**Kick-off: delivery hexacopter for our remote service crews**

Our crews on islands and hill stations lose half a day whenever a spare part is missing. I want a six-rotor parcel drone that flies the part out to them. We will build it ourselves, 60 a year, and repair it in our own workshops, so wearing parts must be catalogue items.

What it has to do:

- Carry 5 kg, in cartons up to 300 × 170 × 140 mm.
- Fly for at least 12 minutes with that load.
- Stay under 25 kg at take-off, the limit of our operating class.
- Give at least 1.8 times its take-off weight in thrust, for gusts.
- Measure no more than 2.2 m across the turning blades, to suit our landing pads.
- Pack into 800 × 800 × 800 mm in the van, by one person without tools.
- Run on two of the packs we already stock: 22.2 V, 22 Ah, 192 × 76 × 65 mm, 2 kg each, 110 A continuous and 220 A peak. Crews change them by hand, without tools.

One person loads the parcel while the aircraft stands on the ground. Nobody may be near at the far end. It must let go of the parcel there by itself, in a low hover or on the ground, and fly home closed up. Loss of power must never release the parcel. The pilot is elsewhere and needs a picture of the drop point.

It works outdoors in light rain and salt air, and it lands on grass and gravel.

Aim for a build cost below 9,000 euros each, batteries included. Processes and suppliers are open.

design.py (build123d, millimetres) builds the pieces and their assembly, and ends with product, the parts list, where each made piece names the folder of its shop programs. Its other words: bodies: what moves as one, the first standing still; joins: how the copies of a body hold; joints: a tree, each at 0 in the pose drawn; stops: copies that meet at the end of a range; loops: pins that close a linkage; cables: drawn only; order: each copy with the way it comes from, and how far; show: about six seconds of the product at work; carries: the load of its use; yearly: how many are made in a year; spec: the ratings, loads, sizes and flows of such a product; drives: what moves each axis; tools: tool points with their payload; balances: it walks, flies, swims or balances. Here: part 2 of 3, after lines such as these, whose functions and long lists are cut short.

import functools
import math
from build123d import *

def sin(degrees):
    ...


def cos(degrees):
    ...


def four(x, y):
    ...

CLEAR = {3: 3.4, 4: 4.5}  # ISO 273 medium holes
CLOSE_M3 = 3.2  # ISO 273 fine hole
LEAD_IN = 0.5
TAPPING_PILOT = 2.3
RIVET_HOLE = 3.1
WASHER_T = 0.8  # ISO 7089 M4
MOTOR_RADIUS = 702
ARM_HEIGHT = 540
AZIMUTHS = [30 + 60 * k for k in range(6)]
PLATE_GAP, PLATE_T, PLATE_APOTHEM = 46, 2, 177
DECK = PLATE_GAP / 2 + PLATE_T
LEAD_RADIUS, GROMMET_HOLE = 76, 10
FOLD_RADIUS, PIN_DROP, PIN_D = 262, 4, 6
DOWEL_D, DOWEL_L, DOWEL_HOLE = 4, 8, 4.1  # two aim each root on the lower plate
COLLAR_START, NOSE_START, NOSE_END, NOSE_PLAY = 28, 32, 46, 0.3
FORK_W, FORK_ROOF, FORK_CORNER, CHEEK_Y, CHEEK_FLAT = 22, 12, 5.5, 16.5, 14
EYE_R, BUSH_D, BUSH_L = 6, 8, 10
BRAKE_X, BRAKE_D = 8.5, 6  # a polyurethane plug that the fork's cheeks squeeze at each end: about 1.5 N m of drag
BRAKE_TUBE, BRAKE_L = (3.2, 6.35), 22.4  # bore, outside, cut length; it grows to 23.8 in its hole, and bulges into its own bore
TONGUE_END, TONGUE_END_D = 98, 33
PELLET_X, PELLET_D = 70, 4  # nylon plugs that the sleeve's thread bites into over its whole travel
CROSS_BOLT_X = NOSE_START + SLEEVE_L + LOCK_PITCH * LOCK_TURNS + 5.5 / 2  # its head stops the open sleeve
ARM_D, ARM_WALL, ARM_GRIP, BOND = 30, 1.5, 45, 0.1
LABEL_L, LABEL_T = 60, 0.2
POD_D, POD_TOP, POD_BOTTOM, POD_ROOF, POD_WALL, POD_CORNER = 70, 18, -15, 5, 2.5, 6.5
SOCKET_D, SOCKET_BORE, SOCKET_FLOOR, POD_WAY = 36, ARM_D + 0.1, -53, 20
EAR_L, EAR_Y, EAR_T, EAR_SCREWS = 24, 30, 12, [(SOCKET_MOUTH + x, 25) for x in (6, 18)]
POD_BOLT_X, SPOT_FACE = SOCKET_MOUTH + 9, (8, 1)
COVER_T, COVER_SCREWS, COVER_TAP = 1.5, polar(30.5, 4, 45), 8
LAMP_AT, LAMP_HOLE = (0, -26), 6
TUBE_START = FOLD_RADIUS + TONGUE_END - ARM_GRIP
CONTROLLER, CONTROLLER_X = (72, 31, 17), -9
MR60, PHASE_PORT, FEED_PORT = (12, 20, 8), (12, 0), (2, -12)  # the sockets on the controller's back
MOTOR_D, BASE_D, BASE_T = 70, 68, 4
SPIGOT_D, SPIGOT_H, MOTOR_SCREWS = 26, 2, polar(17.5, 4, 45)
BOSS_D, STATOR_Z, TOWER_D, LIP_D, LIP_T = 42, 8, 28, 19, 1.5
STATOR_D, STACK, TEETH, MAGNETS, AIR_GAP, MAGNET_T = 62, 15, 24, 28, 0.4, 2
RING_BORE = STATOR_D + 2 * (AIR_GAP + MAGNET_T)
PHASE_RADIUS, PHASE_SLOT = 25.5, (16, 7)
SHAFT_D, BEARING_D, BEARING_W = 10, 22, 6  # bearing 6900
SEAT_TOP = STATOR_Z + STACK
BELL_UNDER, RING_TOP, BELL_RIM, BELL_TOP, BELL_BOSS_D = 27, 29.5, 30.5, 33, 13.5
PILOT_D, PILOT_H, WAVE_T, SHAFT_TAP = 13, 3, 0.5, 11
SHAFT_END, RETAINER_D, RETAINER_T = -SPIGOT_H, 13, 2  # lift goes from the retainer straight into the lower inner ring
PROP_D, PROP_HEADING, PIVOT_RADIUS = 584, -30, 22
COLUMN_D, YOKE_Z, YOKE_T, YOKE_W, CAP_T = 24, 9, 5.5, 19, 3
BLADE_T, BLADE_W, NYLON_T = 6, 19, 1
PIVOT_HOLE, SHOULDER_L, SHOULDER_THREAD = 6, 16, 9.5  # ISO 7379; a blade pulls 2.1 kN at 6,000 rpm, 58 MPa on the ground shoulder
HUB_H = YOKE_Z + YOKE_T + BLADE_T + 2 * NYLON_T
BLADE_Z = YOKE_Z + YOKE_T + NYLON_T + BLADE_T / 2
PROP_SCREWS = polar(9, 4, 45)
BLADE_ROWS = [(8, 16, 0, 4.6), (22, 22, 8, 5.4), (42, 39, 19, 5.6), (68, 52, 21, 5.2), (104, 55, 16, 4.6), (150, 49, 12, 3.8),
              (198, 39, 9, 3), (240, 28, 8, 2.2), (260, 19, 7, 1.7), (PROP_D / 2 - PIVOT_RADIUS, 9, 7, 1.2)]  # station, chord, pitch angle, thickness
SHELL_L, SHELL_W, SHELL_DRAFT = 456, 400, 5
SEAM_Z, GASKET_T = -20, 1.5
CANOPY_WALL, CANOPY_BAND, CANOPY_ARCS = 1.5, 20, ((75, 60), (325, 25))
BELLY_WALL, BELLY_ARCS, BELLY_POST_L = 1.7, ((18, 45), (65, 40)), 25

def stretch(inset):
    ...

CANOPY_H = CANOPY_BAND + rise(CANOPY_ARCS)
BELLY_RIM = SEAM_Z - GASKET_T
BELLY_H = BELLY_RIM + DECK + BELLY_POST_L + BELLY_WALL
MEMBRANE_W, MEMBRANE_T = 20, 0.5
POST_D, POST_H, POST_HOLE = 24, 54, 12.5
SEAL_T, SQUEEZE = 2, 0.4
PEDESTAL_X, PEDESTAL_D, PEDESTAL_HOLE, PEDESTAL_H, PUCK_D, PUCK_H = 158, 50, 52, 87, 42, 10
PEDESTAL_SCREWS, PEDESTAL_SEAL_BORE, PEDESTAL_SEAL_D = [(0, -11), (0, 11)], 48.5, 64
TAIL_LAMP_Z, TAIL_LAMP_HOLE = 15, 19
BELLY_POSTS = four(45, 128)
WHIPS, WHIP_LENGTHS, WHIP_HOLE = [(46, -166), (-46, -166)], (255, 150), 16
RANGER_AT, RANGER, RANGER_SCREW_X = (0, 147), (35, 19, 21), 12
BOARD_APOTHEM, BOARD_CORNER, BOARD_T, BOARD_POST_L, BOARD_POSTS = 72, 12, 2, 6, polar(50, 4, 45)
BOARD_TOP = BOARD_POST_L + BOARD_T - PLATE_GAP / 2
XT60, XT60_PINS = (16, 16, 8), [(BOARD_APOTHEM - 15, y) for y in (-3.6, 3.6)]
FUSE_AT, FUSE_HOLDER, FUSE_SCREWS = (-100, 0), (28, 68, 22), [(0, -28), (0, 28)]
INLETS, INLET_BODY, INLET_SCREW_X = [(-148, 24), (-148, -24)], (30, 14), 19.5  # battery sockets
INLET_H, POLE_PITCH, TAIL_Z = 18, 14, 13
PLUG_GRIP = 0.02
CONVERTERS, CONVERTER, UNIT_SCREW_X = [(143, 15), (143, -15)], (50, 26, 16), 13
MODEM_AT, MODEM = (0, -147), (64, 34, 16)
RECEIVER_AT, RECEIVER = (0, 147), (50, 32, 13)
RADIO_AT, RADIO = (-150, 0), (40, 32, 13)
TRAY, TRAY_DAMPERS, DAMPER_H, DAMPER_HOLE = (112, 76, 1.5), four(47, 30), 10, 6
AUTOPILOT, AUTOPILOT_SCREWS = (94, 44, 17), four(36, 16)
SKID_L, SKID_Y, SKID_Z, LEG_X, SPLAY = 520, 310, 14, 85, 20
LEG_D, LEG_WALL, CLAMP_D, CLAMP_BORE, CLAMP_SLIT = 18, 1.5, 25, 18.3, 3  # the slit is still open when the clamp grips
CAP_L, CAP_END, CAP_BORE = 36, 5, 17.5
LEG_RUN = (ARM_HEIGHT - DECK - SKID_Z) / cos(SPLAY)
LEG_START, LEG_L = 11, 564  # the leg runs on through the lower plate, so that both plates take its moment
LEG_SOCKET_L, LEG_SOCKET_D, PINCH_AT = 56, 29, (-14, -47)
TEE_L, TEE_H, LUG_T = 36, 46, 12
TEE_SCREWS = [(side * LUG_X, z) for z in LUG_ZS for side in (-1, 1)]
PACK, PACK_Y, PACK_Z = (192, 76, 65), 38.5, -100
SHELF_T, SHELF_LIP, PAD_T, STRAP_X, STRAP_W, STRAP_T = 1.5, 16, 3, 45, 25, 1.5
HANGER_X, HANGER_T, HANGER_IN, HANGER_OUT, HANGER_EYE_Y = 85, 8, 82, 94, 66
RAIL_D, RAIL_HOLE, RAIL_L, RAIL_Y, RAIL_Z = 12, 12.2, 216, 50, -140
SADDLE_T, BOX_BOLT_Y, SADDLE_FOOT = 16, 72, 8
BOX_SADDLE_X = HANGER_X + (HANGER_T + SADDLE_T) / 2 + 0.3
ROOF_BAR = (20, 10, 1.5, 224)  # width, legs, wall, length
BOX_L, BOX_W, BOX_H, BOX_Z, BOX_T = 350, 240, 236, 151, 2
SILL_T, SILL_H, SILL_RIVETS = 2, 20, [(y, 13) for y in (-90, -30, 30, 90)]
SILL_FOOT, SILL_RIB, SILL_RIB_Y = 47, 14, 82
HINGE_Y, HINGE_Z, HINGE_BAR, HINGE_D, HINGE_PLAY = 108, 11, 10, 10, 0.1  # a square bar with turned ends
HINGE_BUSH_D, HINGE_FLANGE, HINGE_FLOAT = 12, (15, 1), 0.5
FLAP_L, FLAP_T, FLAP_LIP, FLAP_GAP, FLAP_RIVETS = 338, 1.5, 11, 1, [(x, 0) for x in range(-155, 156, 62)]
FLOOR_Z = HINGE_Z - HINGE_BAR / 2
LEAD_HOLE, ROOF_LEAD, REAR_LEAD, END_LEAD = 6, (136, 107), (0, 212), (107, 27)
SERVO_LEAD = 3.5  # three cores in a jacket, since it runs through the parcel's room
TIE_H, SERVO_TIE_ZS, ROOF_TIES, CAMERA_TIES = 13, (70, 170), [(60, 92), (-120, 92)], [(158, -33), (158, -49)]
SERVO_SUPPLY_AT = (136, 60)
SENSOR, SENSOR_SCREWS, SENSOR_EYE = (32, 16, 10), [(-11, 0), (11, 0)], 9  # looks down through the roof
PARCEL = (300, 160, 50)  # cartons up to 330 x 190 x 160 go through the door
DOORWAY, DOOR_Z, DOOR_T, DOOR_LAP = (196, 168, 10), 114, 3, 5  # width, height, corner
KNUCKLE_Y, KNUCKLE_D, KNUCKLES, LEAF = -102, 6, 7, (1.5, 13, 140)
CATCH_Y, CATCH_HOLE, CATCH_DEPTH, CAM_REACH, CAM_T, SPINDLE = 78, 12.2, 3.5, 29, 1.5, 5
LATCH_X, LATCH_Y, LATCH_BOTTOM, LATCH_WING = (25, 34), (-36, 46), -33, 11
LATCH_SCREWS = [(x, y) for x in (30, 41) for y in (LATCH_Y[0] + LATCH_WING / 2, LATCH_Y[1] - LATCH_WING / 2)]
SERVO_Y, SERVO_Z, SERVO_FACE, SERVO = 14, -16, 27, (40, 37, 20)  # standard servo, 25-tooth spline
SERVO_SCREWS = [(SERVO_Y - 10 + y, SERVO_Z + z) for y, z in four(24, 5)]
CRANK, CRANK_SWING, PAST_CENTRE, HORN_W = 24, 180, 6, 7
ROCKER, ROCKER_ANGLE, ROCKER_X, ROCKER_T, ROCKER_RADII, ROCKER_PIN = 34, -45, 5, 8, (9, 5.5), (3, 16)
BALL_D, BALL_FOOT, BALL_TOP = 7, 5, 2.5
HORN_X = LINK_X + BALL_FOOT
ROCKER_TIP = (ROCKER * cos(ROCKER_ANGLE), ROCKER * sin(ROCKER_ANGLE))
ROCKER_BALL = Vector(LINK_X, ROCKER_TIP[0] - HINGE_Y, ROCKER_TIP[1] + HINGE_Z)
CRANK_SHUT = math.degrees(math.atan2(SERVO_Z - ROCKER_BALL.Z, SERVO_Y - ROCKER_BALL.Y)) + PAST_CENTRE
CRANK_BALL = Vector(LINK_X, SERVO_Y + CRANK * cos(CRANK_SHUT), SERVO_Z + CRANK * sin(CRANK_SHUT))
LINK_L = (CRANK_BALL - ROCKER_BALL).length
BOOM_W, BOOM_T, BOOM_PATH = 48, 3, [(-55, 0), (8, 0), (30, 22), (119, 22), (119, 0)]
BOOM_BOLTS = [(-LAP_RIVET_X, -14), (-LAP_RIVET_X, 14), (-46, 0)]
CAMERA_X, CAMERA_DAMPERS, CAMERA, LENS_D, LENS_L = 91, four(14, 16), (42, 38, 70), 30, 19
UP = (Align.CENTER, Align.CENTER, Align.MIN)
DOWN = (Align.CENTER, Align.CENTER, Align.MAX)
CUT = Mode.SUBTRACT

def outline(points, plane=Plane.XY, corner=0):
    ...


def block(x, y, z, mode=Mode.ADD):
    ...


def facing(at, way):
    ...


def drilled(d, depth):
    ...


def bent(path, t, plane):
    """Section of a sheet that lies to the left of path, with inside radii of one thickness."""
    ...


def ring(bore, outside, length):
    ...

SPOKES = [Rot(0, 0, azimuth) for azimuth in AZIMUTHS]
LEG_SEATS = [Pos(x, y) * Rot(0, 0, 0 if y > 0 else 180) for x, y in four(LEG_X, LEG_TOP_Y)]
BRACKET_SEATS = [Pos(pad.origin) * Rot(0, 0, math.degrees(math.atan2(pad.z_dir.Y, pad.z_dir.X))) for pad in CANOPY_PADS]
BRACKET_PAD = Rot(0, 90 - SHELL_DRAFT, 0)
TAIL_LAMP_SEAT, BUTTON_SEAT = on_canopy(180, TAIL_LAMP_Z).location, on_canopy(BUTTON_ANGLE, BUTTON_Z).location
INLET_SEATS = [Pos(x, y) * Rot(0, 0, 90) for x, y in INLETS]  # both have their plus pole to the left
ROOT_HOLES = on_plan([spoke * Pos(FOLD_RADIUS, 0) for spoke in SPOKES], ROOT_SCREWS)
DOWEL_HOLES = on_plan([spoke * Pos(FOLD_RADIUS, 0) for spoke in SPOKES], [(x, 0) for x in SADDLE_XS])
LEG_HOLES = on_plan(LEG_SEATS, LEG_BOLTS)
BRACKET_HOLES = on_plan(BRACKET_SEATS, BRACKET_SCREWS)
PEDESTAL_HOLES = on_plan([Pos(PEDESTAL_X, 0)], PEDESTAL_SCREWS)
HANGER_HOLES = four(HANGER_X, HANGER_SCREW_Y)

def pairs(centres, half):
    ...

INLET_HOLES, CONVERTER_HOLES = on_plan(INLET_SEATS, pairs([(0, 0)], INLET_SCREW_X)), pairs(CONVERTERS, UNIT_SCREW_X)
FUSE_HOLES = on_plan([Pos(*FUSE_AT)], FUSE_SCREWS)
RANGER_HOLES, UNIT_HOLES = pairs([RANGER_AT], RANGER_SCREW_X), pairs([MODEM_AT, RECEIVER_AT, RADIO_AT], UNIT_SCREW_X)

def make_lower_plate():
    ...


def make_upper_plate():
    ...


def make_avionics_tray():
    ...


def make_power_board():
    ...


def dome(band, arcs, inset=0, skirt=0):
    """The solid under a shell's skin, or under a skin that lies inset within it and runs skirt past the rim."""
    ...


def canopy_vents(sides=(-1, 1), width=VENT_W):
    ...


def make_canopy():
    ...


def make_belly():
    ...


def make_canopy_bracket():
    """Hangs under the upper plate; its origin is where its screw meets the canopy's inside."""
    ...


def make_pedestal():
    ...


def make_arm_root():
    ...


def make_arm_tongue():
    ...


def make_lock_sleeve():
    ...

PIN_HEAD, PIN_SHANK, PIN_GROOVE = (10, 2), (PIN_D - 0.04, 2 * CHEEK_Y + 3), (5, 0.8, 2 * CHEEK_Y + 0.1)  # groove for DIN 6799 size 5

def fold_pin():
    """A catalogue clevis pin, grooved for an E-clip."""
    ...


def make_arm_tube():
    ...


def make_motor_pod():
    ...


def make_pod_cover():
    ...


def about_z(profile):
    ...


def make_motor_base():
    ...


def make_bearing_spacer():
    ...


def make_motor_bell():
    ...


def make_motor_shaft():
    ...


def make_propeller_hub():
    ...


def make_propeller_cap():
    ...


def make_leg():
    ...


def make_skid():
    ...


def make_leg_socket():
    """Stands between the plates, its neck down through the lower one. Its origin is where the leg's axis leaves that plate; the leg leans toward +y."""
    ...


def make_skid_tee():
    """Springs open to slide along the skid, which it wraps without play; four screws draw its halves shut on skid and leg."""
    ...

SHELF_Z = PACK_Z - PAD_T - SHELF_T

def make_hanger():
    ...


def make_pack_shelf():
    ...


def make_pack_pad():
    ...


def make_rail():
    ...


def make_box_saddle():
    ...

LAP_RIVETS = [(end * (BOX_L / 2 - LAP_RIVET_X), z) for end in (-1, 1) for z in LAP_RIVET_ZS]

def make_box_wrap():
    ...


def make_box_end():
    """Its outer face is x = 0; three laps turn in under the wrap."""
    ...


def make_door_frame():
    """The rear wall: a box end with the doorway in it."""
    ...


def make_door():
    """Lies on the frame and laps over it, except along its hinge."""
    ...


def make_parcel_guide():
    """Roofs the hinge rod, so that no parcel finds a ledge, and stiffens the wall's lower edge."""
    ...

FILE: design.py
def make_sill():
    """An angle that carries both hinge bushes and the latch."""
    web, reach = -BOX_T - SILL_T, BOX_W / 2 - BOX_T - 1
    with BuildPart() as part:
        extrude(bent([(web, SILL_H), (web, -SILL_T), (SILL_FOOT, -SILL_T)], SILL_T, Plane.XZ), SILL_RIB_Y, both=True)
        block((web, -BOX_T), (-reach, reach), (SILL_T, SILL_H))
        for y, rib in zip(LATCH_Y, (-SILL_RIB_Y, SILL_RIB_Y)):
            extrude(outline([(SILL_RIB, rib), (SILL_FOOT, y), (SILL_FOOT, rib)]), SILL_T, both=True, mode=CUT)
        with BuildSketch(Plane.YZ):
            with Locations(*SILL_RIVETS):
                Circle(RIVET_HOLE / 2)
            with Locations((-HINGE_Y, HINGE_Z), (HINGE_Y, HINGE_Z)):
                Circle(HINGE_BUSH_D / 2)
        extrude(amount=web, mode=CUT)
        with Locations(*LATCH_SCREWS):
            Hole(CLEAR[3] / 2)
    return part.part


def make_roof_bar():
    width, legs, wall, length = ROOF_BAR
    with BuildPart() as part:
        with BuildSketch(Plane.YZ):
            Rectangle(width, legs, align=(Align.CENTER, Align.MIN))
            with Locations((0, wall)):
                Rectangle(width - 2 * wall, legs, align=(Align.CENTER, Align.MIN), mode=CUT)
        extrude(amount=length / 2, both=True)
        with Locations((-BOX_BOLT_Y, 0), (BOX_BOLT_Y, 0)):
            Hole(CLEAR[4] / 2)
    return part.part


def make_flap():
    """Riveted under its hinge rod, which lies on x; the free edge is toward +y."""
    top, edge = -HINGE_BAR / 2, HINGE_Y - FLAP_GAP
    with BuildPart() as part:
        extrude(bent([(edge, top - FLAP_LIP), (edge, top), (-HINGE_BAR / 2, top)], FLAP_T, Plane.YZ), FLAP_L / 2, both=True)
        with Locations(*FLAP_RIVETS):
            Hole(RIVET_HOLE / 2)
    return part.part


ROD_SHOULDER = BOX_L / 2 - BOX_T - SILL_T - HINGE_FLANGE[1] - HINGE_FLOAT
ROD_PIN_X = BOX_L / 2 + ROCKER_X
ROD_ENDS = (-BOX_L / 2 - 1, ROD_PIN_X + ROCKER_T / 2 + 1)
ROD_R = (HINGE_D - HINGE_PLAY) / 2


def make_hinge_rod():
    with BuildPart() as part:
        with BuildSketch(Plane.YZ.offset(ROD_ENDS[0])):
            Circle(ROD_R)
        extrude(amount=ROD_ENDS[1] - ROD_ENDS[0])
        chamfer(part.edges().filter_by(GeomType.CIRCLE), LEAD_IN)
        Box(2 * ROD_SHOULDER, HINGE_BAR, HINGE_BAR)
        with Locations(*FLAP_RIVETS):
            Hole(RIVET_HOLE / 2)
        with Locations((ROD_PIN_X, 0)):
            Hole(ROCKER_PIN[0] / 2)
    return part.part


def rocker_blank():
    hub, tip = ROCKER_RADII
    flank = math.degrees(math.acos((hub - tip) / ROCKER))
    with BuildPart() as part:
        with BuildSketch(Plane.YZ.rotated((ROCKER_ANGLE, 0, 0))):
            with BuildLine():
                heel = CenterArc((0, 0), hub, flank, 360 - 2 * flank)
                toe = CenterArc((ROCKER, 0), tip, -flank, 2 * flank)
                Line(heel @ 1, toe @ 0)
                Line(toe @ 1, heel @ 0)
            make_face()
        extrude(amount=ROCKER_T / 2, both=True)
    return part.part


def make_rocker():
    with BuildPart() as part:
        add(rocker_blank())
        with Locations(Plane.YZ):
            Hole(HINGE_D / 2)
        with Locations(facing((0, *ROCKER_TIP), (1, 0, 0))):
            Hole(3 / 2)
        Hole(ROCKER_PIN[0] / 2)
    return part.part


def make_latch_body():
    """Holds the servo; the lug over the crank's tip is its stop past dead centre."""
    left, right = LATCH_Y
    with BuildPart() as part:
        block(LATCH_X, LATCH_Y, (LATCH_BOTTOM, -SILL_T))
        fillet(part.edges().filter_by(Axis.X).group_by(Axis.Z)[0], 7)
        for wing in ((left, left + LATCH_WING), (right - LATCH_WING, right)):
            block((LATCH_X[1], SILL_FOOT - 1), wing, (SERVO_Z, -SILL_T))
        block((HORN_X, LATCH_X[0]), (CRANK_BALL.Y - HORN_W, right), (CRANK_BALL.Z + HORN_W / 2, -SILL_T))
        block(LATCH_X, (SERVO_Y - 30.3, SERVO_Y + 10.3), (SERVO_Z - 10.3, SERVO_Z + 10.3), CUT)
        with Locations(*[(x, y, -SILL_T) for x, y in LATCH_SCREWS]):
            drilled(TAPPING_PILOT, 10)
        with Locations(*[facing((LATCH_X[1], y, z), (1, 0, 0)) for y, z in SERVO_SCREWS]):
            drilled(TAPPING_PILOT, LATCH_X[1] - LATCH_X[0])
    return part.part


def make_camera_boom():
    with BuildPart() as part:
        extrude(bent(BOOM_PATH, BOOM_T, Plane.XZ), BOOM_W / 2, both=True)
        with Locations(*BOOM_BOLTS):
            Hole(CLEAR[4] / 2)
        with Locations(*[(CAMERA_X + x, y) for x, y in CAMERA_DAMPERS]):
            Hole(DAMPER_HOLE / 2)
    return part.part


# ---------------------------------------------------------------- standard parts

def cap_screw(d, length):
    head, key = {3: (5.5, 2.5), 4: (7, 3), 5: (8.5, 4)}[d]  # ISO 4762
    with BuildPart() as part:
        revolve(about_z([(-length, 0), (-length, d / 2), (0, d / 2), (0, head / 2), (0.9 * d, head / 2), (d, 0.45 * head), (d, 0)]), Axis.Z)
        extrude(hexagon(key, d), -0.55 * d, mode=CUT)
    return part.part


def button_screw(d, length):
    head, high, key = 1.9 * d, 0.55 * d, {3: 2, 4: 2.5, 5: 3}[d]  # ISO 7380
    with BuildPart() as part:
        revolve(about_z([(-length, 0), (-length, d / 2), (0, d / 2), (0, head / 2), (0.4 * high, 0.45 * head), (high, 0.22 * head), (high, 0)]), Axis.Z)
        extrude(hexagon(key, high), -0.6 * high, mode=CUT)
    return part.part


def shoulder_screw():
    shoulder, tip = PIVOT_HOLE / 2 - 0.015, -SHOULDER_L - SHOULDER_THREAD  # ISO 7379 6 x 16, M5
    with BuildPart() as part:
        revolve(about_z([(tip, 0), (tip, 2.5), (-SHOULDER_L, 2.5), (-SHOULDER_L, shoulder), (0, shoulder), (0, 5), (4, 5), (4.5, 4.5), (4.5, 0)]), Axis.Z)
        extrude(hexagon(3, 4.5), -2.5, mode=CUT)
    return part.part


def tapping_screw():
    with BuildPart() as part:
        revolve(about_z([(-9.5, 0), (-9.5, 0.3), (-7.2, 1.45), (0, 1.45), (0, 2.75), (1.4, 2.75), (2.4, 1.8), (2.4, 0)]), Axis.Z)
        with Locations(Pos(0, 0, 2.4), Pos(0, 0, 2.4) * Rot(0, 0, 90)):
            Box(3, 0.7, 1.3, align=DOWN, mode=CUT)
    return part.part


def set_screw(d, length):
    with BuildPart() as part:
        Cylinder(d / 2, length, align=DOWN)
        extrude(hexagon(d / 2), -d / 2, mode=CUT)
    return part.part


def hexagon(flats, z=0):
    with BuildSketch(Plane.XY.offset(z)) as sketch:
        RegularPolygon(flats / 2, 6, major_radius=False)
    return sketch.sketch


def hex_nut(d, flats, high, collar=0):
    with BuildPart() as part:
        extrude(hexagon(flats), high)
        if collar:
            Cylinder(0.46 * flats, high + collar, align=UP)
        Hole(d / 2)
    return part.part


def e_clip(groove, outside, t):
    with BuildPart() as part:
        add(ring(groove, outside, t))
        extrude(outline([(0, -0.3 * groove), (outside, -0.9 * groove), (outside, 0.9 * groove), (0, 0.3 * groove)]), t, mode=CUT)
    return part.part


def turned(profile):
    with BuildPart() as part:
        revolve(about_z(profile), Axis.Z)
    return part.part


def rivet(grip):
    head = [(1.8, 0), (1.5, 1.3), (0.8, 2.2), (0, 2.6), (0, 1.5)]
    return turned(head + [(-grip - z, radius) for z, radius in head[::-1]])


def dowel(d, length):
    return turned([(0, 0), (0, 0.4 * d), (0.1 * d, d / 2), (length - 0.1 * d, d / 2), (length, 0.4 * d), (length, 0)])


def grommet(hole, bore, panel):
    lip, r = hole / 2 + 2, hole / 2
    return turned([(-1.5, bore / 2), (-1.5, lip), (0, lip), (0, r), (panel, r), (panel, lip), (panel + 1.5, lip), (panel + 1.5, bore / 2)])


def tie_mount(d):
    """A weld-on base whose tie grips a lead of diameter d that runs along x."""
    with BuildPart() as part:
        Box(14, 14, 1.5, align=UP)
        Box(4, 3, TIE_H, align=UP)
        with Locations(facing((0, 0, TIE_H), (1, 0, 0))):
            Cylinder(d / 2 + 1.2, 4)
            Hole(d / 2)
    return part.part


def phase_grommet():
    """Lines the slot through pod and motor base."""
    with BuildPart() as part:
        for grow, low, high, mode in ((0, -POD_ROOF, BASE_T, Mode.ADD), (2, -POD_ROOF - 1, -POD_ROOF, Mode.ADD), (1.4, BASE_T, BASE_T + 1, Mode.ADD),
                                      (-2, -POD_ROOF - 1, BASE_T + 1, CUT)):
            with BuildSketch(Plane.XY.offset(low)):
                SlotOverall(PHASE_SLOT[0] + grow, PHASE_SLOT[1] + grow, rotation=90)
            extrude(amount=high - low, mode=mode)
    return part.part


def damper(panel):
    """Stands on a panel of that thickness and carries a 1.5 mm one."""
    r, top, foot = DAMPER_HOLE / 2, DAMPER_H + TRAY[2], -panel - 1.5
    return turned([(foot, 1.5), (foot, r + 0.5), (-panel, r + 1.2), (-panel, r), (0, r), (0, r + 2), (DAMPER_H / 2 - 1.5, r + 3.5), (DAMPER_H / 2 + 1.5, r + 3.5),
                   (DAMPER_H, r + 2), (DAMPER_H, r), (top, r), (top, r + 1.2), (top + 1.5, r + 0.5), (top + 1.5, 1.5)])


# ---------------------------------------------------------------- bought units

def stator():
    yoke, shoe = BOSS_D / 2, STATOR_D / 2 - 1.2
    with BuildPart() as part:
        with BuildSketch():
            Circle(STATOR_D / 2)
            Circle(shoe, mode=CUT)
            with PolarLocations(shoe, TEETH, 180 / TEETH):
                Rectangle(4, 1.8, mode=CUT)
            with PolarLocations(PHASE_RADIUS, TEETH):
                Rectangle(10, 2.6)
            Circle(yoke)
            Circle(TOWER_D / 2, mode=CUT)
        extrude(amount=STACK)
        with Locations((0, 0, STACK / 2)), PolarLocations(PHASE_RADIUS, TEETH):
            Box(7, 5.2, STACK + 5)
    return part.part


def magnet_ring():
    with BuildPart() as part:
        with BuildSketch():
            Circle(RING_BORE / 2 + 0.5)
            Circle(STATOR_D / 2 + AIR_GAP, mode=CUT)
            with PolarLocations(RING_BORE / 2, MAGNETS):
                Rectangle(8, 1.4, mode=CUT)
        extrude(amount=STACK)
        add(ring(RING_BORE, MOTOR_D, RING_TOP - STATOR_Z))
    return part.part


def aerofoil(x, chord, pitch, thick, hand):
    camber, ahead = 0.04 * chord * min(pitch / 8, 1), 0.5 - 0.1 * min(pitch / 8, 1)
    form = [(0.05, 0.3, 0.19), (0.3, 0.5, 0.84), (0.65, 0.34, 0.91), (1, 0.06, 0)]  # along the chord, half thickness, camber
    upper, lower = ([((ahead - s) * chord, c * camber + side * h * thick) for s, h, c in form] for side in (1, -1))
    points = [(x, hand * (u * cos(pitch) - v * sin(pitch)), u * sin(pitch) + v * cos(pitch)) for u, v in upper[::-1] + [(ahead * chord, 0)] + lower]
    skin = Edge.make_spline([Vector(p) for p in points], parameters=[0, 3, 6, 8.5, 9.7, 10.9, 13.4, 16.4, 19.4])
    return Face(Wire([skin, Edge.make_line(points[-1], points[0])]))


def blade(hand):
    """Its pivot is z; hand is 1 for a rotor that turns anticlockwise."""
    with BuildPart() as part:
        loft([aerofoil(*row, hand) for row in BLADE_ROWS])
        with BuildSketch():
            Circle(BLADE_W / 2)
            Rectangle(14, BLADE_W, align=(Align.MIN, Align.CENTER))
            Circle(PIVOT_HOLE / 2 + 0.025, mode=CUT)
        extrude(amount=BLADE_T / 2, both=True)
    return part.part


def case(size, screws=(), corner=3):
    """A boxed unit that stands on z = 0, with M3 holes in its underside."""
    with BuildPart() as part:
        with BuildSketch():
            RectangleRounded(size[0], size[1], corner)
        extrude(amount=size[2])
        chamfer(part.edges().group_by(Axis.Z)[-1], 1)
        for x, y in screws:
            with Locations(facing((x, y, 0), (0, 0, -1))):
                drilled(3, 8)
    return part.part


PORTS = [Pos(*PHASE_PORT, CONTROLLER[2]) * Rot(0, 0, 90), Pos(*FEED_PORT, CONTROLLER[2] + XT60[2]) * Rot(0, 180, 0)]  # the feed's plus pole is +y, as at the hub


def keyed(width, height, grow=0):
    """A plug's nose, seen end on. Its plus pole is +x; the corners at its minus pole are cut off, as on an XT60."""
    with BuildSketch() as sketch:
        Rectangle(width + 2 * grow, height + 2 * grow)
        chamfer(sketch.vertices().group_by(Axis.X)[0], height / 4)
    return sketch.sketch


def nose(size, grow=0):
    return Plane.YZ * Pos(0, size[2] / 2) * keyed(size[1] - 2, size[2] - 2, grow)


def lead_plug(size, depth):
    """Its shoulder is x = 0."""
    with BuildPart() as part:
        Box(*size, align=(Align.MIN, Align.CENTER, Align.MIN))
        extrude(nose(size, PLUG_GRIP), -depth)
    return part.part


def speed_controller():
    with BuildPart() as part:
        body = case(CONTROLLER)
        with Locations((CONTROLLER_X, 0)):
            add(body)
        # Its short tails end in an MR60 and an XT60 socket, bonded on its back and drawn as one with it
        for port, size in zip(PORTS, (MR60, XT60)):
            with Locations(port):
                Box(12, *size[1:], align=(Align.MAX, Align.CENTER, Align.MIN))
        extrude(PORTS[0] * nose(MR60), -4, mode=CUT)
        extrude(PORTS[1] * nose(XT60), -7, mode=CUT)
    return part.part


def parcel_sensor():
    with BuildPart() as part:
        add(case(SENSOR, SENSOR_SCREWS))
        Cylinder(SENSOR_EYE / 2 - 1, 1, align=UP, mode=CUT)
    return part.part


def autopilot():
    with BuildPart() as part:
        add(case(AUTOPILOT, AUTOPILOT_SCREWS))
        add(case((38, 38, AUTOPILOT[2] + 14)))
    return part.part


def rangefinder():
    with BuildPart() as part:
        add(case(RANGER, pairs([(0, 0)], RANGER_SCREW_X)))
        with Locations((-8, 0, RANGER[2]), (8, 0, RANGER[2])):
            drilled(12, 1.5)
    return part.part


def arm_socket():
    """Its mouth is x = 0."""
    with BuildPart() as part:
        Box(*XT60, align=(Align.MAX, Align.CENTER, Align.MIN))
        extrude(nose(XT60), -7, mode=CUT)
    return part.part


def battery_socket():
    with BuildPart() as part:
        with BuildSketch():
            RectangleRounded(2 * INLET_SCREW_X + 8, INLET_BODY[1] + 3, 3)
        extrude(amount=7)
        with BuildSketch(Plane.XY.offset(-PLATE_T)):
            RectangleRounded(*INLET_BODY, 2)
        extrude(amount=PLATE_T + INLET_H)
        extrude(Pos(0, 0, -PLATE_T) * keyed(26, 10), 12, mode=CUT)
        with Locations(*pairs([(0, 0)], INLET_SCREW_X)):
            Hole(3 / 2)
    return part.part


def battery_plug():
    with BuildPart() as part:
        with BuildSketch(Plane.XY.offset(-PLATE_T)):
            RectangleRounded(*INLET_BODY, 2)
        extrude(amount=-24)
        extrude(Pos(0, 0, -PLATE_T) * keyed(26, 10, PLUG_GRIP), 12)
    return part.part


def pack():
    with BuildPart() as part:
        Box(*PACK, align=UP)
        fillet(part.edges().filter_by(Axis.X), 4)
    return part.part


def strap():
    width, high = 2 * PACK_Y + PACK[1], PACK[2] + PAD_T + SHELF_T
    with BuildPart() as part:
        with BuildSketch(Plane.YZ):
            with Locations((0, high / 2)):
                RectangleRounded(width + 2 * STRAP_T, high + 2 * STRAP_T, STRAP_T)
                Rectangle(width, high, mode=CUT)
        extrude(amount=STRAP_W / 2, both=True)
    return part.part


def gasket():
    """Edge trim that grips the belly's rim and closes the seam. What runs in at the arms falls outside the plates and leaves by the belly's bay."""
    r = SHELL_W / 2
    section = [(GASKET_T + SQUEEZE, r - 2.8), (GASKET_T + SQUEEZE, r + 0.8), (-2.5, r + 0.6), (-2.5, r - 0.2), (0, r), (0, r - BELLY_WALL), (-2.5, r - BELLY_WALL - 0.2), (-2.5, r - 3)]
    with BuildPart() as part:
        revolve(about_z(section), Axis.Z)
        scale(by=(stretch(BELLY_WALL / 2), 1, 1), about=(0, 0, 0))
    return part.part


def canopy_patch(plan, t):
    """A soft sheet as it lies stuck under the canopy."""
    with BuildPart() as part:
        extrude(plan, CANOPY_H)
        add(dome(CANOPY_BAND, CANOPY_ARCS, CANOPY_WALL, 1), mode=Mode.INTERSECT)
        add(dome(CANOPY_BAND, CANOPY_ARCS, CANOPY_WALL + t, 1), mode=CUT)
    return part.part


def arm_label():
    """Lies over the top of an arm tube, which runs along x."""
    with BuildPart() as part:
        with BuildSketch(Plane.YZ):
            Circle(ARM_D / 2 + LABEL_T)
            Circle(ARM_D / 2, mode=CUT)
        extrude(amount=LABEL_L)
        split(bisect_by=Plane.XY)
    return part.part


def pedestal_seal():
    with BuildSketch() as sketch, Locations((PEDESTAL_X, 0)):
        Circle(PEDESTAL_SEAL_D / 2)
        Circle(PEDESTAL_SEAL_BORE / 2, mode=CUT)
    return canopy_patch(sketch.sketch, SEAL_T)


def whip(length):
    return turned([(8, 0), (8, 3), (0, 3), (0, 6.5), (-0.6 * length, 6.5), (2 - length, 4.5), (-length, 3), (-length, 0)])


def servo_case():
    """Its output points to -x, at the face x = 0."""
    with BuildPart() as part:
        block((0, SERVO[1]), (-30, 10), (-SERVO[2] / 2, SERVO[2] / 2))
        fillet(part.edges().filter_by(Axis.X), 2)
        ears = LATCH_X[1] - SERVO_FACE
        block((ears, ears + 2.5), (-37, 17), (-9, 9))
        with Locations(*[facing((ears, y - SERVO_Y, z - SERVO_Z), (1, 0, 0)) for y, z in SERVO_SCREWS]):
            Hole(CLEAR[3] / 2)
        with Locations(facing((0, 0, 0), (-1, 0, 0))):
            drilled(6, 10)
    return part.part


def servo_horn():
    """Its outer face is z = 0, its arm along x."""
    with BuildPart() as part:
        with BuildSketch():
            SlotCenterPoint((CRANK / 2, 0), (CRANK, 0), HORN_W)
            Circle(5.5)
        extrude(amount=-5.5)
        Hole(CLOSE_M3 / 2)
        with Locations((0, 0, -2.5)):
            drilled(5.9, 3)
        with Locations((CRANK, 0)):
            Hole(3 / 2)
    return part.part


def flap_link():
    """Its eyes lie at the origin and along x."""
    with BuildPart() as part:
        with Locations(facing((0, 0, 0), (1, 0, 0)), facing((LINK_L, 0, 0), (-1, 0, 0))):
            Cylinder(2, LINK_L / 2, align=UP)
            with Locations((0, 0, 6)):
                Cylinder(3.25, 11, align=UP)
        with Locations((0, 0), (LINK_L, 0)):
            Cylinder(5.5, 4.2)
            Sphere(BALL_D / 2 + 0.03, mode=CUT)
    return part.part


def link_ball():
    """Its foot is toward -z."""
    with BuildPart() as part:
        Sphere(BALL_D / 2)
        split(bisect_by=Plane.XY.offset(BALL_TOP), keep=Keep.BOTTOM)
        with Locations((0, 0, -BALL_FOOT)):
            Cone(3.25, 2.2, 2.5, align=UP)
        Hole(RIVET_HOLE / 2)
    return part.part


def hinge_leaf(side):
    """The pin is z. The frame's leaf (-1) carries it; the door's (1) is set off by the door's thickness."""
    t, width, length = LEAF
    back, pitch = min(side, 0) * DOOR_T, length / KNUCKLES
    with BuildPart() as part:
        block((back, back + t), sorted((0, side * width)), (-length / 2, length / 2))
        Cylinder(KNUCKLE_D / 2 - 0.2, length)
        with Locations(*[(0, 0, (n + 0.5) * pitch - length / 2) for n in range(side < 0, KNUCKLES, 2)]):
            Box(KNUCKLE_D + 1, KNUCKLE_D + 1, pitch + 0.4, mode=CUT)
        if side < 0:
            Cylinder(1.2, length)
        else:
            Hole(1.3)
    return part.part


def door_knob():
    """Its spindle is z, with z = 0 on the frame's face; the square at its end takes the cam."""
    with BuildPart() as part:
        add(turned([(-CATCH_DEPTH, 0), (-CATCH_DEPTH, 3.9), (DOOR_T + 2.1, 3.9), (DOOR_T + 2.1, 6), (DOOR_T + 5, 6), (DOOR_T + 5, 0)]))
        with BuildSketch(Plane.XY.offset(DOOR_T + 3)):
            SlotOverall(26, 5, rotation=90)
        extrude(amount=10)
        with Locations((0, 0, -CATCH_DEPTH)):
            Box(SPINDLE, SPINDLE, CAM_T, align=DOWN)
        with Locations(facing((0, 0, -CATCH_DEPTH - CAM_T), (0, 0, -1))):
            drilled(3, 9)
    return part.part


def door_cam():
    """Its tip, along x, is raised to bear behind the frame."""
    with BuildPart() as part:
        with BuildSketch(Plane.XY.offset(-CATCH_DEPTH)):
            with Locations((-6, 0)):
                RectangleRounded(CAM_REACH + 6, 12, 2, align=(Align.MIN, Align.CENTER))
            Rectangle(SPINDLE + 0.05, SPINDLE + 0.05, mode=CUT)
        extrude(amount=-CAM_T)
        extrude(outline([(-6, -CATCH_DEPTH), (6, -CATCH_DEPTH), (2, -BOX_T), (-2, -BOX_T)], Plane.YZ.offset(CAM_REACH - 2)), -12)
    return part.part


def camera():
    """Hangs by its own damper plate, whose top is z = 0."""
    with BuildPart() as part:
        with BuildSketch():
            RectangleRounded(40, 44, 5)
            with Locations(*CAMERA_DAMPERS):
                Circle(DAMPER_HOLE / 2, mode=CUT)
        extrude(amount=-TRAY[2])
        Cylinder(13, 14, align=DOWN)
        housing = case((CAMERA[0], CAMERA[1], CAMERA[2] - 12), corner=8)
        with Locations((0, 0, -CAMERA[2])):
            add(housing)
            Cylinder(12 / 2, 8, align=UP, mode=CUT)  # M12 x 0.5 lens mount
    return part.part


def parcel():
    with BuildPart() as part:
        Box(*PARCEL, align=UP)
    return part.part


# ---------------------------------------------------------------- places

FLIP = Rot(180, 0, 0)
TO_X, TO_Y, FROM_Y = Rot(0, 90, 0), Rot(-90, 0, 0), Rot(90, 0, 0)
HUB = Pos(0, 0, ARM_HEIGHT)
ARMS = [HUB * spoke for spoke in SPOKES]
FOLDS = [arm * Pos(FOLD_RADIUS, 0, 0) for arm in ARMS]
PINS = [fold * Pos(0, -CHEEK_Y, -PIN_DROP) * TO_Y for fold in FOLDS]
PODS = [arm * Pos(MOTOR_RADIUS, 0, 0) for arm in ARMS]
MOTORS = [pod * Pos(0, 0, POD_TOP) for pod in PODS]
ROTORS = [motor * Rot(0, 0, PROP_HEADING - azimuth) for motor, azimuth in zip(MOTORS, AZIMUTHS)]
PROPS = [rotor * Pos(0, 0, BELL_TOP) for rotor in ROTORS]
SPINS = [-1, 1] * 3  # 1 is anticlockwise from above
BLADES = [[prop * Rot(0, 0, turn) * Pos(PIVOT_RADIUS, 0, 0) for turn in (0, 180)] for prop in PROPS]
BLADE_PIVOTS = [pivot for pair in BLADES for pivot in pair]
CANOPY = HUB * Pos(0, 0, SEAM_Z)
BRACKETS = [CANOPY * seat for seat in BRACKET_SEATS]
LEG_SOCKETS = [HUB * Pos(0, 0, -DECK) * seat for seat in LEG_SEATS]
PINCHES = [socket * Rot(SPLAY, 0, 0) * Pos(0, *PINCH_AT) * Rot(0, way, 0) for socket, way in zip(LEG_SOCKETS, (90, -90, 90, -90))]
TEES = [socket * Rot(SPLAY, 0, 0) * Pos(0, 0, -LEG_RUN) for socket in LEG_SOCKETS]
BOX = Pos(0, 0, BOX_Z)
ROOF = BOX * Pos(0, 0, BOX_H)
HALVES = [BOX, BOX * Rot(0, 0, 180)]
ENDS = [half * Pos(BOX_L / 2, 0, 0) for half in HALVES]
HINGES = [half * Pos(0, -HINGE_Y, HINGE_Z) for half in HALVES]
HORNS = [end * Plane((HORN_X, SERVO_Y, SERVO_Z), (0, cos(CRANK_SHUT), sin(CRANK_SHUT)), (-1, 0, 0)).location for end in ENDS]
LINKS = [end * Plane(ROCKER_BALL, CRANK_BALL - ROCKER_BALL, (1, 0, 0)).location for end in ENDS]
BALLS = [ball for link in LINKS for ball in (link, link * Pos(LINK_L, 0, 0) * FLIP)]
DOOR_HINGE = ENDS[1] * Pos(DOOR_T, KNUCKLE_Y, DOOR_Z)
CATCH = ENDS[1] * Pos(0, CATCH_Y, DOOR_Z) * Plane.YZ.location
BOOM = ROOF * Pos(BOX_L / 2, 0, 0)
CAMERA_SEAT = BOOM * Pos(CAMERA_X, 0, BOOM_PATH[2][1] - DAMPER_H)
TRAY_Z = DECK + DAMPER_H
ROOF_BOLTS = [(-BOX_L / 2 - x, y) for x, y in BOOM_BOLTS[:2]]


def at(place, points, z, turn=Location()):
    return [place * Pos(x, y, z) * turn for x, y in points]


def each(places, points, z, turn=Location()):
    return [spot for place in places for spot in at(place, points, z, turn)]


def copies(piece, places, shift=Location()):
    return [place * shift * piece for place in places]


if __name__ == "__main__":
    m3x8, m4x10, m4x12, tapping = button_screw(3, 8), button_screw(4, 10), cap_screw(4, 12), tapping_screw()
    nut3, nut4 = hex_nut(3, 5.5, 2.4, 1.6), hex_nut(4, 7, 3.2, 1.8)
    unit_screws = pairs([(0, 0)], UNIT_SCREW_X)
    skid_cap = turned([(0, 0), (0, CAP_BORE / 2), (CAP_END - CAP_L, CAP_BORE / 2), (CAP_END - CAP_L, SKID_Z - 2), (CAP_END - CAP_L + 3, SKID_Z),
                       (CAP_END - 3, SKID_Z), (CAP_END, SKID_Z - 3), (CAP_END, 0)])
    bearing_seats = [motor * Pos(0, 0, z) for motor in MOTORS for z in (SEAT_TOP - BEARING_W, -SPIGOT_H)]
    post = turned([(-14, 0), (-14, 6), (0, 6), (0, POST_D / 2 + 1), (8, POST_D / 2 + 1), (10, POST_D / 2), (POST_H - 2, POST_D / 2), (POST_H, POST_D / 2 - 2), (POST_H, 0)])
    puck = turned([(0, 0), (0, PUCK_D / 2), (PUCK_H - 4, PUCK_D / 2), (PUCK_H - 1, PUCK_D / 2 - 3), (PUCK_H, PUCK_D / 2 - 9), (PUCK_H, 0)])
    tail_lamp = turned([(-16, 0), (-16, 7.75), (3.4, 7.75), (3.4, 11), (6, 10.5), (9, 8), (11, 4), (11.5, 0)])
    pod_lamp = turned([(6, 0), (6, LAMP_HOLE / 2 - 0.05), (0, LAMP_HOLE / 2 - 0.05), (0, 5), (-1, 5), (-2.5, 2.5), (-2.5, 0)])
    lens = turned([(6, 0), (6, 6), (0, 6), (0, LENS_D / 2), (-LENS_L, LENS_D / 2), (-LENS_L, LENS_D / 2 - 2), (2 - LENS_L, LENS_D / 2 - 4), (2 - LENS_L, 0)])
    hinge_bush = turned([(0, HINGE_D / 2), (0, HINGE_BUSH_D / 2), (-BOX_T - SILL_T, HINGE_BUSH_D / 2), (-BOX_T - SILL_T, HINGE_FLANGE[0] / 2),
                         (-BOX_T - SILL_T - HINGE_FLANGE[1], HINGE_FLANGE[0] / 2), (-BOX_T - SILL_T - HINGE_FLANGE[1], HINGE_D / 2)])
    door_lock = turned([(0.2 - CATCH_DEPTH, 4), (0.2 - CATCH_DEPTH, 6), (DOOR_T, 6), (DOOR_T, 9), (DOOR_T + 2, 8), (DOOR_T + 2, 4)])
    lead_grommet, washer4 = grommet(LEAD_HOLE, SERVO_LEAD, BOX_T), ring(4.3, 9, WASHER_T)
    pellet = turned([(0, 0), (0, PELLET_D / 2 + 0.1), (2.85, PELLET_D / 2 + 0.1), (3, 0)])
    floor = -PLATE_GAP / 2
    assembly = Compound(children=[
        HUB * Pos(0, 0, -DECK) * make_lower_plate(),  # Lower plate-1
        HUB * Pos(0, 0, PLATE_GAP / 2) * make_upper_plate(),  # Upper plate-1
        *copies(make_arm_root(), FOLDS),  # Arm root
        *copies(dowel(DOWEL_D, DOWEL_L), at(HUB, DOWEL_HOLES, -DECK)),  # Root dowel
        *copies(m4x10, at(HUB, ROOT_HOLES, -DECK, FLIP)),  # Lower screw
        *copies(m4x10, at(HUB, ROOT_HOLES, DECK)),  # Upper screw

        *copies(make_arm_tongue(), FOLDS),  # Arm tongue
        *copies(ring(PIN_D, BUSH_D, BUSH_L), [pin * Pos(0, 0, CHEEK_Y + z) for pin in PINS for z in (-BUSH_L - 0.5, 0.5)]),  # Fold bush
        *copies(ring(*BRAKE_TUBE, BRAKE_L), FOLDS, Pos(BRAKE_X, -BRAKE_L / 2, -PIN_DROP) * TO_Y),  # Fold brake
        *copies(pellet, [fold * Pos(PELLET_X, 0, 0) * side * Pos(0, 0, (ARM_D + BOND) / 2) for fold in FOLDS for side in (TO_Y, FROM_Y)]),  # Thread pellet
        *copies(fold_pin(), PINS),  # Fold pin
        *copies(e_clip(5, 11, 0.7), PINS, Pos(0, 0, PIN_GROOVE[2]) * Rot(0, 0, -90)),  # Pin clip
        *copies(make_lock_sleeve(), FOLDS, Pos(NOSE_START, 0, 0)),  # Lock sleeve
        *copies(make_arm_tube(), ARMS, Pos(TUBE_START, 0, 0)),  # Arm tube
        *copies(arm_label(), FOLDS, Pos(TONGUE_END + 5, 0, 0)),  # Arm label

        *copies(cap_screw(3, 40), FOLDS, Pos(CROSS_BOLT_X, TONGUE_END_D / 2, 0) * TO_Y),  # Tongue bolt
        *copies(nut3, FOLDS, Pos(CROSS_BOLT_X, -TONGUE_END_D / 2, 0) * FROM_Y * Rot(0, 0, 30)),  # Tongue nut
        *copies(make_motor_pod(), PODS),  # Motor pod
        *copies(m4x12, each(PODS, EAR_SCREWS, EAR_T / 2)),  # Pod clamp screw
        *copies(cap_screw(3, 40), PODS, Pos(POD_BOLT_X, 0, SOCKET_D / 2 - SPOT_FACE[1])),  # Pod bolt
        *copies(nut3, PODS, Pos(POD_BOLT_X, 0, -SOCKET_D / 2) * FLIP),  # Pod nut
        *copies(make_pod_cover(), PODS, Pos(0, 0, POD_BOTTOM - COVER_T)),  # Pod cover
        *copies(m3x8, each(PODS, COVER_SCREWS, POD_BOTTOM - COVER_T, FLIP)),  # Cover screw
        *copies(speed_controller(), PODS, Pos(0, 0, POD_BOTTOM)),  # Speed controller
        *copies(lead_plug(MR60, 4), PODS, Pos(0, 0, POD_BOTTOM) * PORTS[0]),  # Phase plug
        *copies(lead_plug(XT60, 7), PODS, Pos(0, 0, POD_BOTTOM) * PORTS[1]),  # Feed plug
        *copies(pod_lamp, PODS, Pos(*LAMP_AT, POD_BOTTOM - COVER_T)),  # Pod lamp

        *copies(make_motor_base(), MOTORS),  # Motor base
        *copies(button_screw(4, 12), each(MOTORS, MOTOR_SCREWS, -POD_ROOF, FLIP)),  # Motor screw
        *copies(phase_grommet(), MOTORS, Pos(-PHASE_RADIUS, 0, 0)),  # Phase grommet
        *copies(stator(), MOTORS, Pos(0, 0, STATOR_Z)),  # Stator
        *copies(ring(14, BEARING_D, BEARING_W), bearing_seats),  # Bearing outer ring
        *copies(ring(SHAFT_D, 13.8, BEARING_W), bearing_seats),  # Bearing inner ring
        *copies(make_bearing_spacer(), MOTORS, Pos(0, 0, BEARING_W - SPIGOT_H)),  # Bearing spacer
        *copies(magnet_ring(), ROTORS, Pos(0, 0, STATOR_Z)),  # Magnet ring
        *copies(make_motor_bell(), ROTORS),  # Motor bell
        *copies(make_motor_shaft(), ROTORS),  # Motor shaft
        *copies(ring(SHAFT_D + 0.2, BELL_BOSS_D, WAVE_T), ROTORS, Pos(0, 0, SEAT_TOP)),  # Wave washer
        *copies(ring(5.3, RETAINER_D, RETAINER_T), ROTORS, Pos(0, 0, SHAFT_END) * FLIP),  # Retainer
        *copies(button_screw(5, 10), ROTORS, Pos(0, 0, SHAFT_END - RETAINER_T) * FLIP),  # Shaft screw

        *copies(make_propeller_hub(), PROPS),  # Propeller hub
        *copies(make_propeller_cap(), PROPS, Pos(0, 0, HUB_H)),  # Propeller cap
        *copies(cap_screw(3, 30), each(PROPS, PROP_SCREWS, HUB_H + CAP_T)),  # Propeller screw
        *copies(blade(-1), sum(BLADES[0::2], []), Pos(0, 0, BLADE_Z)),  # Clockwise blade
        *copies(blade(1), sum(BLADES[1::2], []), Pos(0, 0, BLADE_Z)),  # Anticlockwise blade
        *copies(ring(6.2, 16, NYLON_T), [pivot * Pos(0, 0, z) for pivot in BLADE_PIVOTS for z in (YOKE_Z + YOKE_T, HUB_H - NYLON_T)]),  # Blade washer
        *copies(shoulder_screw(), BLADE_PIVOTS, Pos(0, 0, HUB_H + CAP_T)),  # Blade bolt
        *copies(ring(5.3, 10, 1), BLADE_PIVOTS, Pos(0, 0, YOKE_Z) * FLIP),  # Blade nut washer
        *copies(hex_nut(5, 8, 4.7, 1.5), BLADE_PIVOTS, Pos(0, 0, YOKE_Z - 1) * FLIP),  # Blade nut

        HUB * Pos(0, 0, BOARD_TOP - BOARD_T) * make_power_board(),  # Power board-1
        *copies(ring(3.2, 7, BOARD_POST_L), at(HUB, BOARD_POSTS, floor)),  # Board post
        *copies(button_screw(3, 16), at(HUB, BOARD_POSTS, -DECK, FLIP)),  # Board screw
        *copies(nut3, at(HUB, BOARD_POSTS, BOARD_TOP)),  # Board nut
        *copies(arm_socket(), ARMS, Pos(BOARD_APOTHEM, 0, BOARD_TOP)),  # Arm socket
        *copies(lead_plug(XT60, 7), ARMS, Pos(BOARD_APOTHEM, 0, BOARD_TOP)),  # Arm plug
        *copies(battery_socket(), [HUB * seat for seat in INLET_SEATS], Pos(0, 0, floor)),  # Battery socket
        HUB * Pos(*FUSE_AT, floor) * case(FUSE_HOLDER, FUSE_SCREWS),  # Main fuse-1
        *copies(m3x8, at(HUB, FUSE_HOLES, -DECK, FLIP)),  # Fuse screw
        *copies(battery_plug(), [HUB * seat for seat in INLET_SEATS], Pos(0, 0, floor)),  # Battery plug
        HUB * Pos(*CONVERTERS[0], floor) * case(CONVERTER, unit_screws),  # Avionics converter-1
        HUB * Pos(*CONVERTERS[1], floor) * case(CONVERTER, unit_screws),  # Camera converter-1
        *copies(m3x8, at(HUB, INLET_HOLES + CONVERTER_HOLES, -DECK, FLIP)),  # Supply screw
        HUB * Pos(*RANGER_AT, -DECK) * FLIP * rangefinder(),  # Rangefinder-1
        *copies(m3x8, at(HUB, RANGER_HOLES, floor)),  # Rangefinder screw
        HUB * Pos(*WHIPS[0], -DECK) * whip(WHIP_LENGTHS[0]),  # Modem antenna-1
        HUB * Pos(*WHIPS[1], -DECK) * whip(WHIP_LENGTHS[1]),  # Radio antenna-1
        *copies(hex_nut(6, 10, 3), at(HUB, WHIPS, floor)),  # Antenna nut
        HUB * Pos(*MODEM_AT, DECK) * case(MODEM, unit_screws),  # Modem-1
        HUB * Pos(*RECEIVER_AT, DECK) * case(RECEIVER, unit_screws),  # Satellite receiver-1
        HUB * Pos(*RADIO_AT, DECK) * case(RADIO, unit_screws),  # Radio-1
        *copies(m3x8, at(HUB, UNIT_HOLES, PLATE_GAP / 2, FLIP)),  # Unit screw
        *copies(grommet(GROMMET_HOLE, 7, PLATE_T), ARMS, Pos(LEAD_RADIUS, 0, PLATE_GAP / 2)),  # Deck grommet
        *copies(damper(PLATE_T), at(HUB, TRAY_DAMPERS, DECK)),  # Tray damper
        HUB * Pos(0, 0, TRAY_Z) * make_avionics_tray(),  # Avionics tray-1
        HUB * Pos(0, 0, TRAY_Z + TRAY[2]) * autopilot(),  # Flight controller-1
        *copies(m3x8, at(HUB, AUTOPILOT_SCREWS, TRAY_Z, FLIP)),  # Tray screw
        HUB * Pos(PEDESTAL_X, 0, DECK) * make_pedestal(),  # Pedestal-1
        *copies(tapping, at(HUB, PEDESTAL_HOLES, PLATE_GAP / 2, FLIP)),  # Pedestal screw
        HUB * Pos(PEDESTAL_X, 0, DECK + PEDESTAL_H) * puck,  # Compass puck-1

        CANOPY * make_canopy(),  # Canopy-1
        CANOPY * canopy_patch(canopy_vents([1], MEMBRANE_W), MEMBRANE_T),  # Left vent membrane-1
        CANOPY * canopy_patch(canopy_vents([-1], MEMBRANE_W), MEMBRANE_T),  # Right vent membrane-1
        CANOPY * pedestal_seal(),  # Pedestal seal-1
        *copies(make_canopy_bracket(), BRACKETS),  # Canopy bracket
        *copies(tapping, at(HUB, BRACKET_HOLES, DECK)),  # Bracket screw
        *copies(turned([(0, 2), (0, 2.5), (-6, 2.5), (-6, 2)]), BRACKETS, BRACKET_PAD * Pos(0, 0, -0.1)),  # Bracket insert
        *copies(ring(4.2, 11, SEAL_T), BRACKETS, BRACKET_PAD * Pos(0, 0, CANOPY_WALL - SQUEEZE / 2)),  # Canopy washer
        *copies(m4x10, BRACKETS, BRACKET_PAD * Pos(0, 0, CANOPY_WALL + SEAL_T - SQUEEZE)),  # Canopy screw
        CANOPY * Pos(0, 0, CANOPY_H - SQUEEZE / 2) * ring(12, POST_D + 2, SEAL_T),  # Post seal-1
        CANOPY * Pos(0, 0, CANOPY_H + SEAL_T - SQUEEZE) * post,  # Antenna post-1
        CANOPY * Pos(0, 0, CANOPY_H - CANOPY_WALL) * FLIP * hex_nut(12, 18, 6),  # Post nut-1
        CANOPY * TAIL_LAMP_SEAT * Pos(0, 0, -0.1) * grommet(TAIL_LAMP_HOLE, 15, 2),  # Lamp grommet-1
        CANOPY * TAIL_LAMP_SEAT * tail_lamp,  # Tail lamp-1
        HUB * Pos(0, 0, BELLY_RIM) * make_belly(),  # Belly-1
        HUB * Pos(0, 0, BELLY_RIM) * gasket(),  # Edge trim-1
        *copies(hex_nut(3, 5.5, BELLY_POST_L), at(HUB, BELLY_POSTS, -DECK - BELLY_POST_L)),  # Belly post
        *copies(m3x8, at(HUB, BELLY_POSTS, floor)),  # Belly post screw
        *copies(m3x8, at(HUB, BELLY_POSTS, BELLY_RIM - BELLY_H, FLIP)),  # Belly screw
        CANOPY * BUTTON_SEAT * Pos(0, 0, CANOPY_WALL) * turned([(-17, 0), (-17, 3.5), (0, 3.5), (0, 5.5), (2, 5.5), (2, 2.5), (5, 2.5), (5, 0)]),  # Arming button-1
        CANOPY * BUTTON_SEAT * Pos(0, 0, -0.07) * FLIP * hex_nut(7, 10, 2),  # Button nut-1

        *copies(make_leg_socket(), LEG_SOCKETS),  # Leg socket
        *copies(cap_screw(4, 60), at(HUB, LEG_HOLES, DECK)),  # Leg socket screw
        *copies(nut4, at(HUB, LEG_HOLES, -DECK, FLIP * Rot(0, 0, 30))),  # Leg socket nut
        *copies(cap_screw(4, 25), PINCHES, Pos(0, 0, LEG_D / 2)),  # Pinch screw
        *copies(nut4, PINCHES, FLIP * Pos(0, 0, LEG_D / 2)),  # Pinch nut
        *copies(make_leg(), TEES, Pos(0, 0, LEG_START)),  # Leg
        *copies(make_skid_tee(), TEES),  # Skid tee
        *copies(cap_screw(3, 18), [tee * Pos(x, LUG_T / 2, z) * TO_Y for tee in TEES for x, z in TEE_SCREWS]),  # Tee screw
        *copies(nut3, [tee * Pos(x, -LUG_T / 2, z) * FROM_Y for tee in TEES for x, z in TEE_SCREWS]),  # Tee nut
        *copies(make_skid(), [Pos(-SKID_L / 2, y, SKID_Z) * TO_X for y in (SKID_Y, -SKID_Y)]),  # Skid
        *copies(skid_cap, [Pos(SKID_L / 2, y, SKID_Z) * TO_X for y in (SKID_Y, -SKID_Y)]),  # Front skid cap
        *copies(skid_cap, [Pos(-SKID_L / 2, y, SKID_Z) * TO_X * FLIP for y in (SKID_Y, -SKID_Y)]),  # Rear skid cap

        *copies(make_hanger(), at(HUB, pairs([(0, 0)], HANGER_X), 0)),  # Hanger
        *copies(washer4, at(HUB, HANGER_HOLES, floor)),  # Hanger washer
        *copies(m4x12, at(HUB, HANGER_HOLES, floor + WASHER_T)),  # Hanger screw
        HUB * Pos(0, 0, SHELF_Z) * make_pack_shelf(),  # Pack shelf-1
        *copies(button_screw(4, 8), at(HUB, pairs([(0, 0)], HANGER_X), PACK_Z - PAD_T)),  # Shelf screw
        HUB * Pos(0, 0, PACK_Z - PAD_T) * make_pack_pad(),  # Pack pad-1
        *copies(pack(), at(HUB, [(0, PACK_Y), (0, -PACK_Y)], PACK_Z)),  # Battery pack
        *copies(strap(), at(HUB, pairs([(0, 0)], STRAP_X), SHELF_Z)),  # Pack strap
        *copies(make_rail(), at(HUB, [(-RAIL_L / 2, RAIL_Y), (-RAIL_L / 2, -RAIL_Y)], RAIL_Z, TO_X)),  # Rail
        *copies(set_screw(4, 10), [HUB * facing((x, y, RAIL_Z), (0, y, 0)) for x, y in four(HANGER_X, HANGER_EYE_Y)]),  # Rail screw

        BOX * make_box_wrap(),  # Box wrap-1
        ENDS[0] * make_box_end(),  # Box end-1
        ENDS[1] * make_door_frame(),  # Door frame-1
        ENDS[1] * make_door(),  # Door-1
        DOOR_HINGE * hinge_leaf(-1),  # Frame leaf-1
        DOOR_HINGE * hinge_leaf(1),  # Door leaf-1
        CATCH * door_lock,  # Door lock-1
        CATCH * FLIP * hex_nut(12, 15, 3),  # Door lock nut-1
        CATCH * door_knob(),  # Door knob-1
        CATCH * door_cam(),  # Door cam-1
        CATCH * Pos(0, 0, -CATCH_DEPTH - CAM_T) * FLIP * ring(3.2, 7, 0.5),  # Cam washer-1
        CATCH * Pos(0, 0, -CATCH_DEPTH - CAM_T - 0.5) * FLIP * m3x8,  # Cam screw-1
        *copies(make_parcel_guide(), HALVES),  # Parcel guide
        *copies(rivet(2 * BOX_T), [half * Pos(x, BOX_W / 2, z) * TO_Y for half in HALVES for x, z in LAP_RIVETS]),  # Lap rivet
        *copies(make_sill(), ENDS),  # Sill
        *copies(rivet(BOX_T + SILL_T), [end * Pos(0, y, z) * TO_X for end in ENDS for y, z in SILL_RIVETS]),  # Sill rivet
        *copies(make_box_saddle(), at(ROOF, pairs([(0, 0)], BOX_SADDLE_X), 0)),  # Box saddle
        *copies(make_roof_bar(), at(ROOF, pairs([(0, 0)], BOX_SADDLE_X), -BOX_T, Rot(180, 0, 90))),  # Roof bar
        *copies(cap_screw(4, 18), at(ROOF, four(BOX_SADDLE_X, BOX_BOLT_Y), SADDLE_FOOT)),  # Saddle bolt
        *copies(nut4, at(ROOF, four(BOX_SADDLE_X, BOX_BOLT_Y), -BOX_T - ROOF_BAR[2], FLIP)),  # Saddle nut
        ROOF * Pos(*SERVO_SUPPLY_AT) * case(CONVERTER, unit_screws),  # Servo converter-1
        ROOF * parcel_sensor(),  # Parcel sensor-1
        *copies(m3x8, at(ROOF, pairs([SERVO_SUPPLY_AT], UNIT_SCREW_X) + SENSOR_SCREWS, -BOX_T, FLIP)),  # Roof unit screw
        ROOF * Pos(*ROOF_LEAD, -BOX_T) * lead_grommet,  # Roof grommet-1
        *copies(lead_grommet, [end * Pos(-BOX_T, *END_LEAD) for end in ENDS] + [ENDS[1] * Pos(-BOX_T, *REAR_LEAD)], TO_X),  # End grommet
        *copies(tie_mount(SERVO_LEAD), [end * Pos(-BOX_T, END_LEAD[0], z) * Rot(0, -90, 0) for end in ENDS for z in SERVO_TIE_ZS] + at(ROOF, ROOF_TIES, 0)),  # Servo lead tie
        *copies(tie_mount(4), at(ROOF, CAMERA_TIES, 0)),  # Camera lead tie
        *copies(make_flap(), HINGES),  # Flap
        *copies(make_hinge_rod(), HINGES),  # Hinge rod
        *copies(rivet(HINGE_BAR + FLAP_T), each(HINGES, FLAP_RIVETS, HINGE_BAR / 2)),  # Flap rivet
        *copies(hinge_bush, each(ENDS, [(0, -HINGE_Y), (0, HINGE_Y)], HINGE_Z, TO_X)),  # Hinge bush
        *copies(make_rocker(), HINGES, Pos(ROD_PIN_X, 0, 0)),  # Rocker
        *copies(ring(1.8, *ROCKER_PIN), HINGES, Pos(ROD_PIN_X, 0, -ROCKER_PIN[1] / 2)),  # Rocker pin
        *copies(make_latch_body(), ENDS),  # Latch body
        *copies(tapping, each(ENDS, LATCH_SCREWS, 0)),  # Latch screw
        *copies(servo_case(), ENDS, Pos(SERVO_FACE, SERVO_Y, SERVO_Z)),  # Servo case
        *copies(tapping, [end * Pos(LATCH_X[1] + 2.5, y, z) * TO_X for end in ENDS for y, z in SERVO_SCREWS]),  # Servo screw
        *copies(ring(3, 5.9, SERVO_FACE - HORN_X + 7.4), HORNS, Pos(0, 0, -2.5) * FLIP),  # Servo output
        *copies(servo_horn(), HORNS),  # Servo horn
        *copies(m3x8, HORNS),  # Horn screw
        *copies(flap_link(), LINKS),  # Flap link
        *copies(link_ball(), BALLS),  # Link ball
        *copies(cap_screw(3, 12), BALLS, Pos(0, 0, BALL_TOP)),  # Link screw
        BOOM * make_camera_boom(),  # Camera boom-1
        *copies(button_screw(4, 14), at(BOOM, BOOM_BOLTS[:2], BOOM_T)),  # Boom bolt
        *copies(button_screw(4, 12), at(BOOM, BOOM_BOLTS[2:], BOOM_T) + at(ROOF, ROOF_BOLTS, 0)),  # Roof bolt
        *copies(nut4, at(BOOM, BOOM_BOLTS[:2], -2 * BOX_T, FLIP) + at(BOOM, BOOM_BOLTS[2:], -BOX_T, FLIP) + at(ROOF, ROOF_BOLTS, -2 * BOX_T, FLIP)),  # Roof nut
        *copies(damper(BOOM_T), at(CAMERA_SEAT, CAMERA_DAMPERS, DAMPER_H, FLIP)),  # Camera damper
        CAMERA_SEAT * camera(),  # Camera-1
        CAMERA_SEAT * Pos(0, 0, -CAMERA[2]) * lens,  # Lens-1
        BOX * Pos(0, 0, FLOOR_Z) * parcel(),  # Parcel-1
    ])


# ---------------------------------------------------------------- product

def xyz(place, *point):
    return [round(v, 3) for v in (place * Pos(*point or (0, 0, 0))).position]


def way(place, *direction):
    return [round(v, 5) for v in (place * Pos(*direction)).position - place.position]


def every(name, count):
    return [f"{name}-{n + 1}" for n in range(count)]


def share(name, k, count=1):
    """The copies that belong to the k-th arm, blade, leg or end."""
    return [f"{name}-{count * k + n + 1}" for n in range(count)]


def one(name, k):
    return f"{name}-{k + 1}"


def made(folder, material, finish, *threads, **more):
    return {"folder": folder, "material": material, "finish": finish, **({"threads": list(threads)} if threads else {}), **more}


def bought(name, material, finish, grams, *threads, **more):
    return {"bought": name, "material": material, "finish": finish, "grams": grams, **({"threads": list(threads)} if threads else {}), **more}
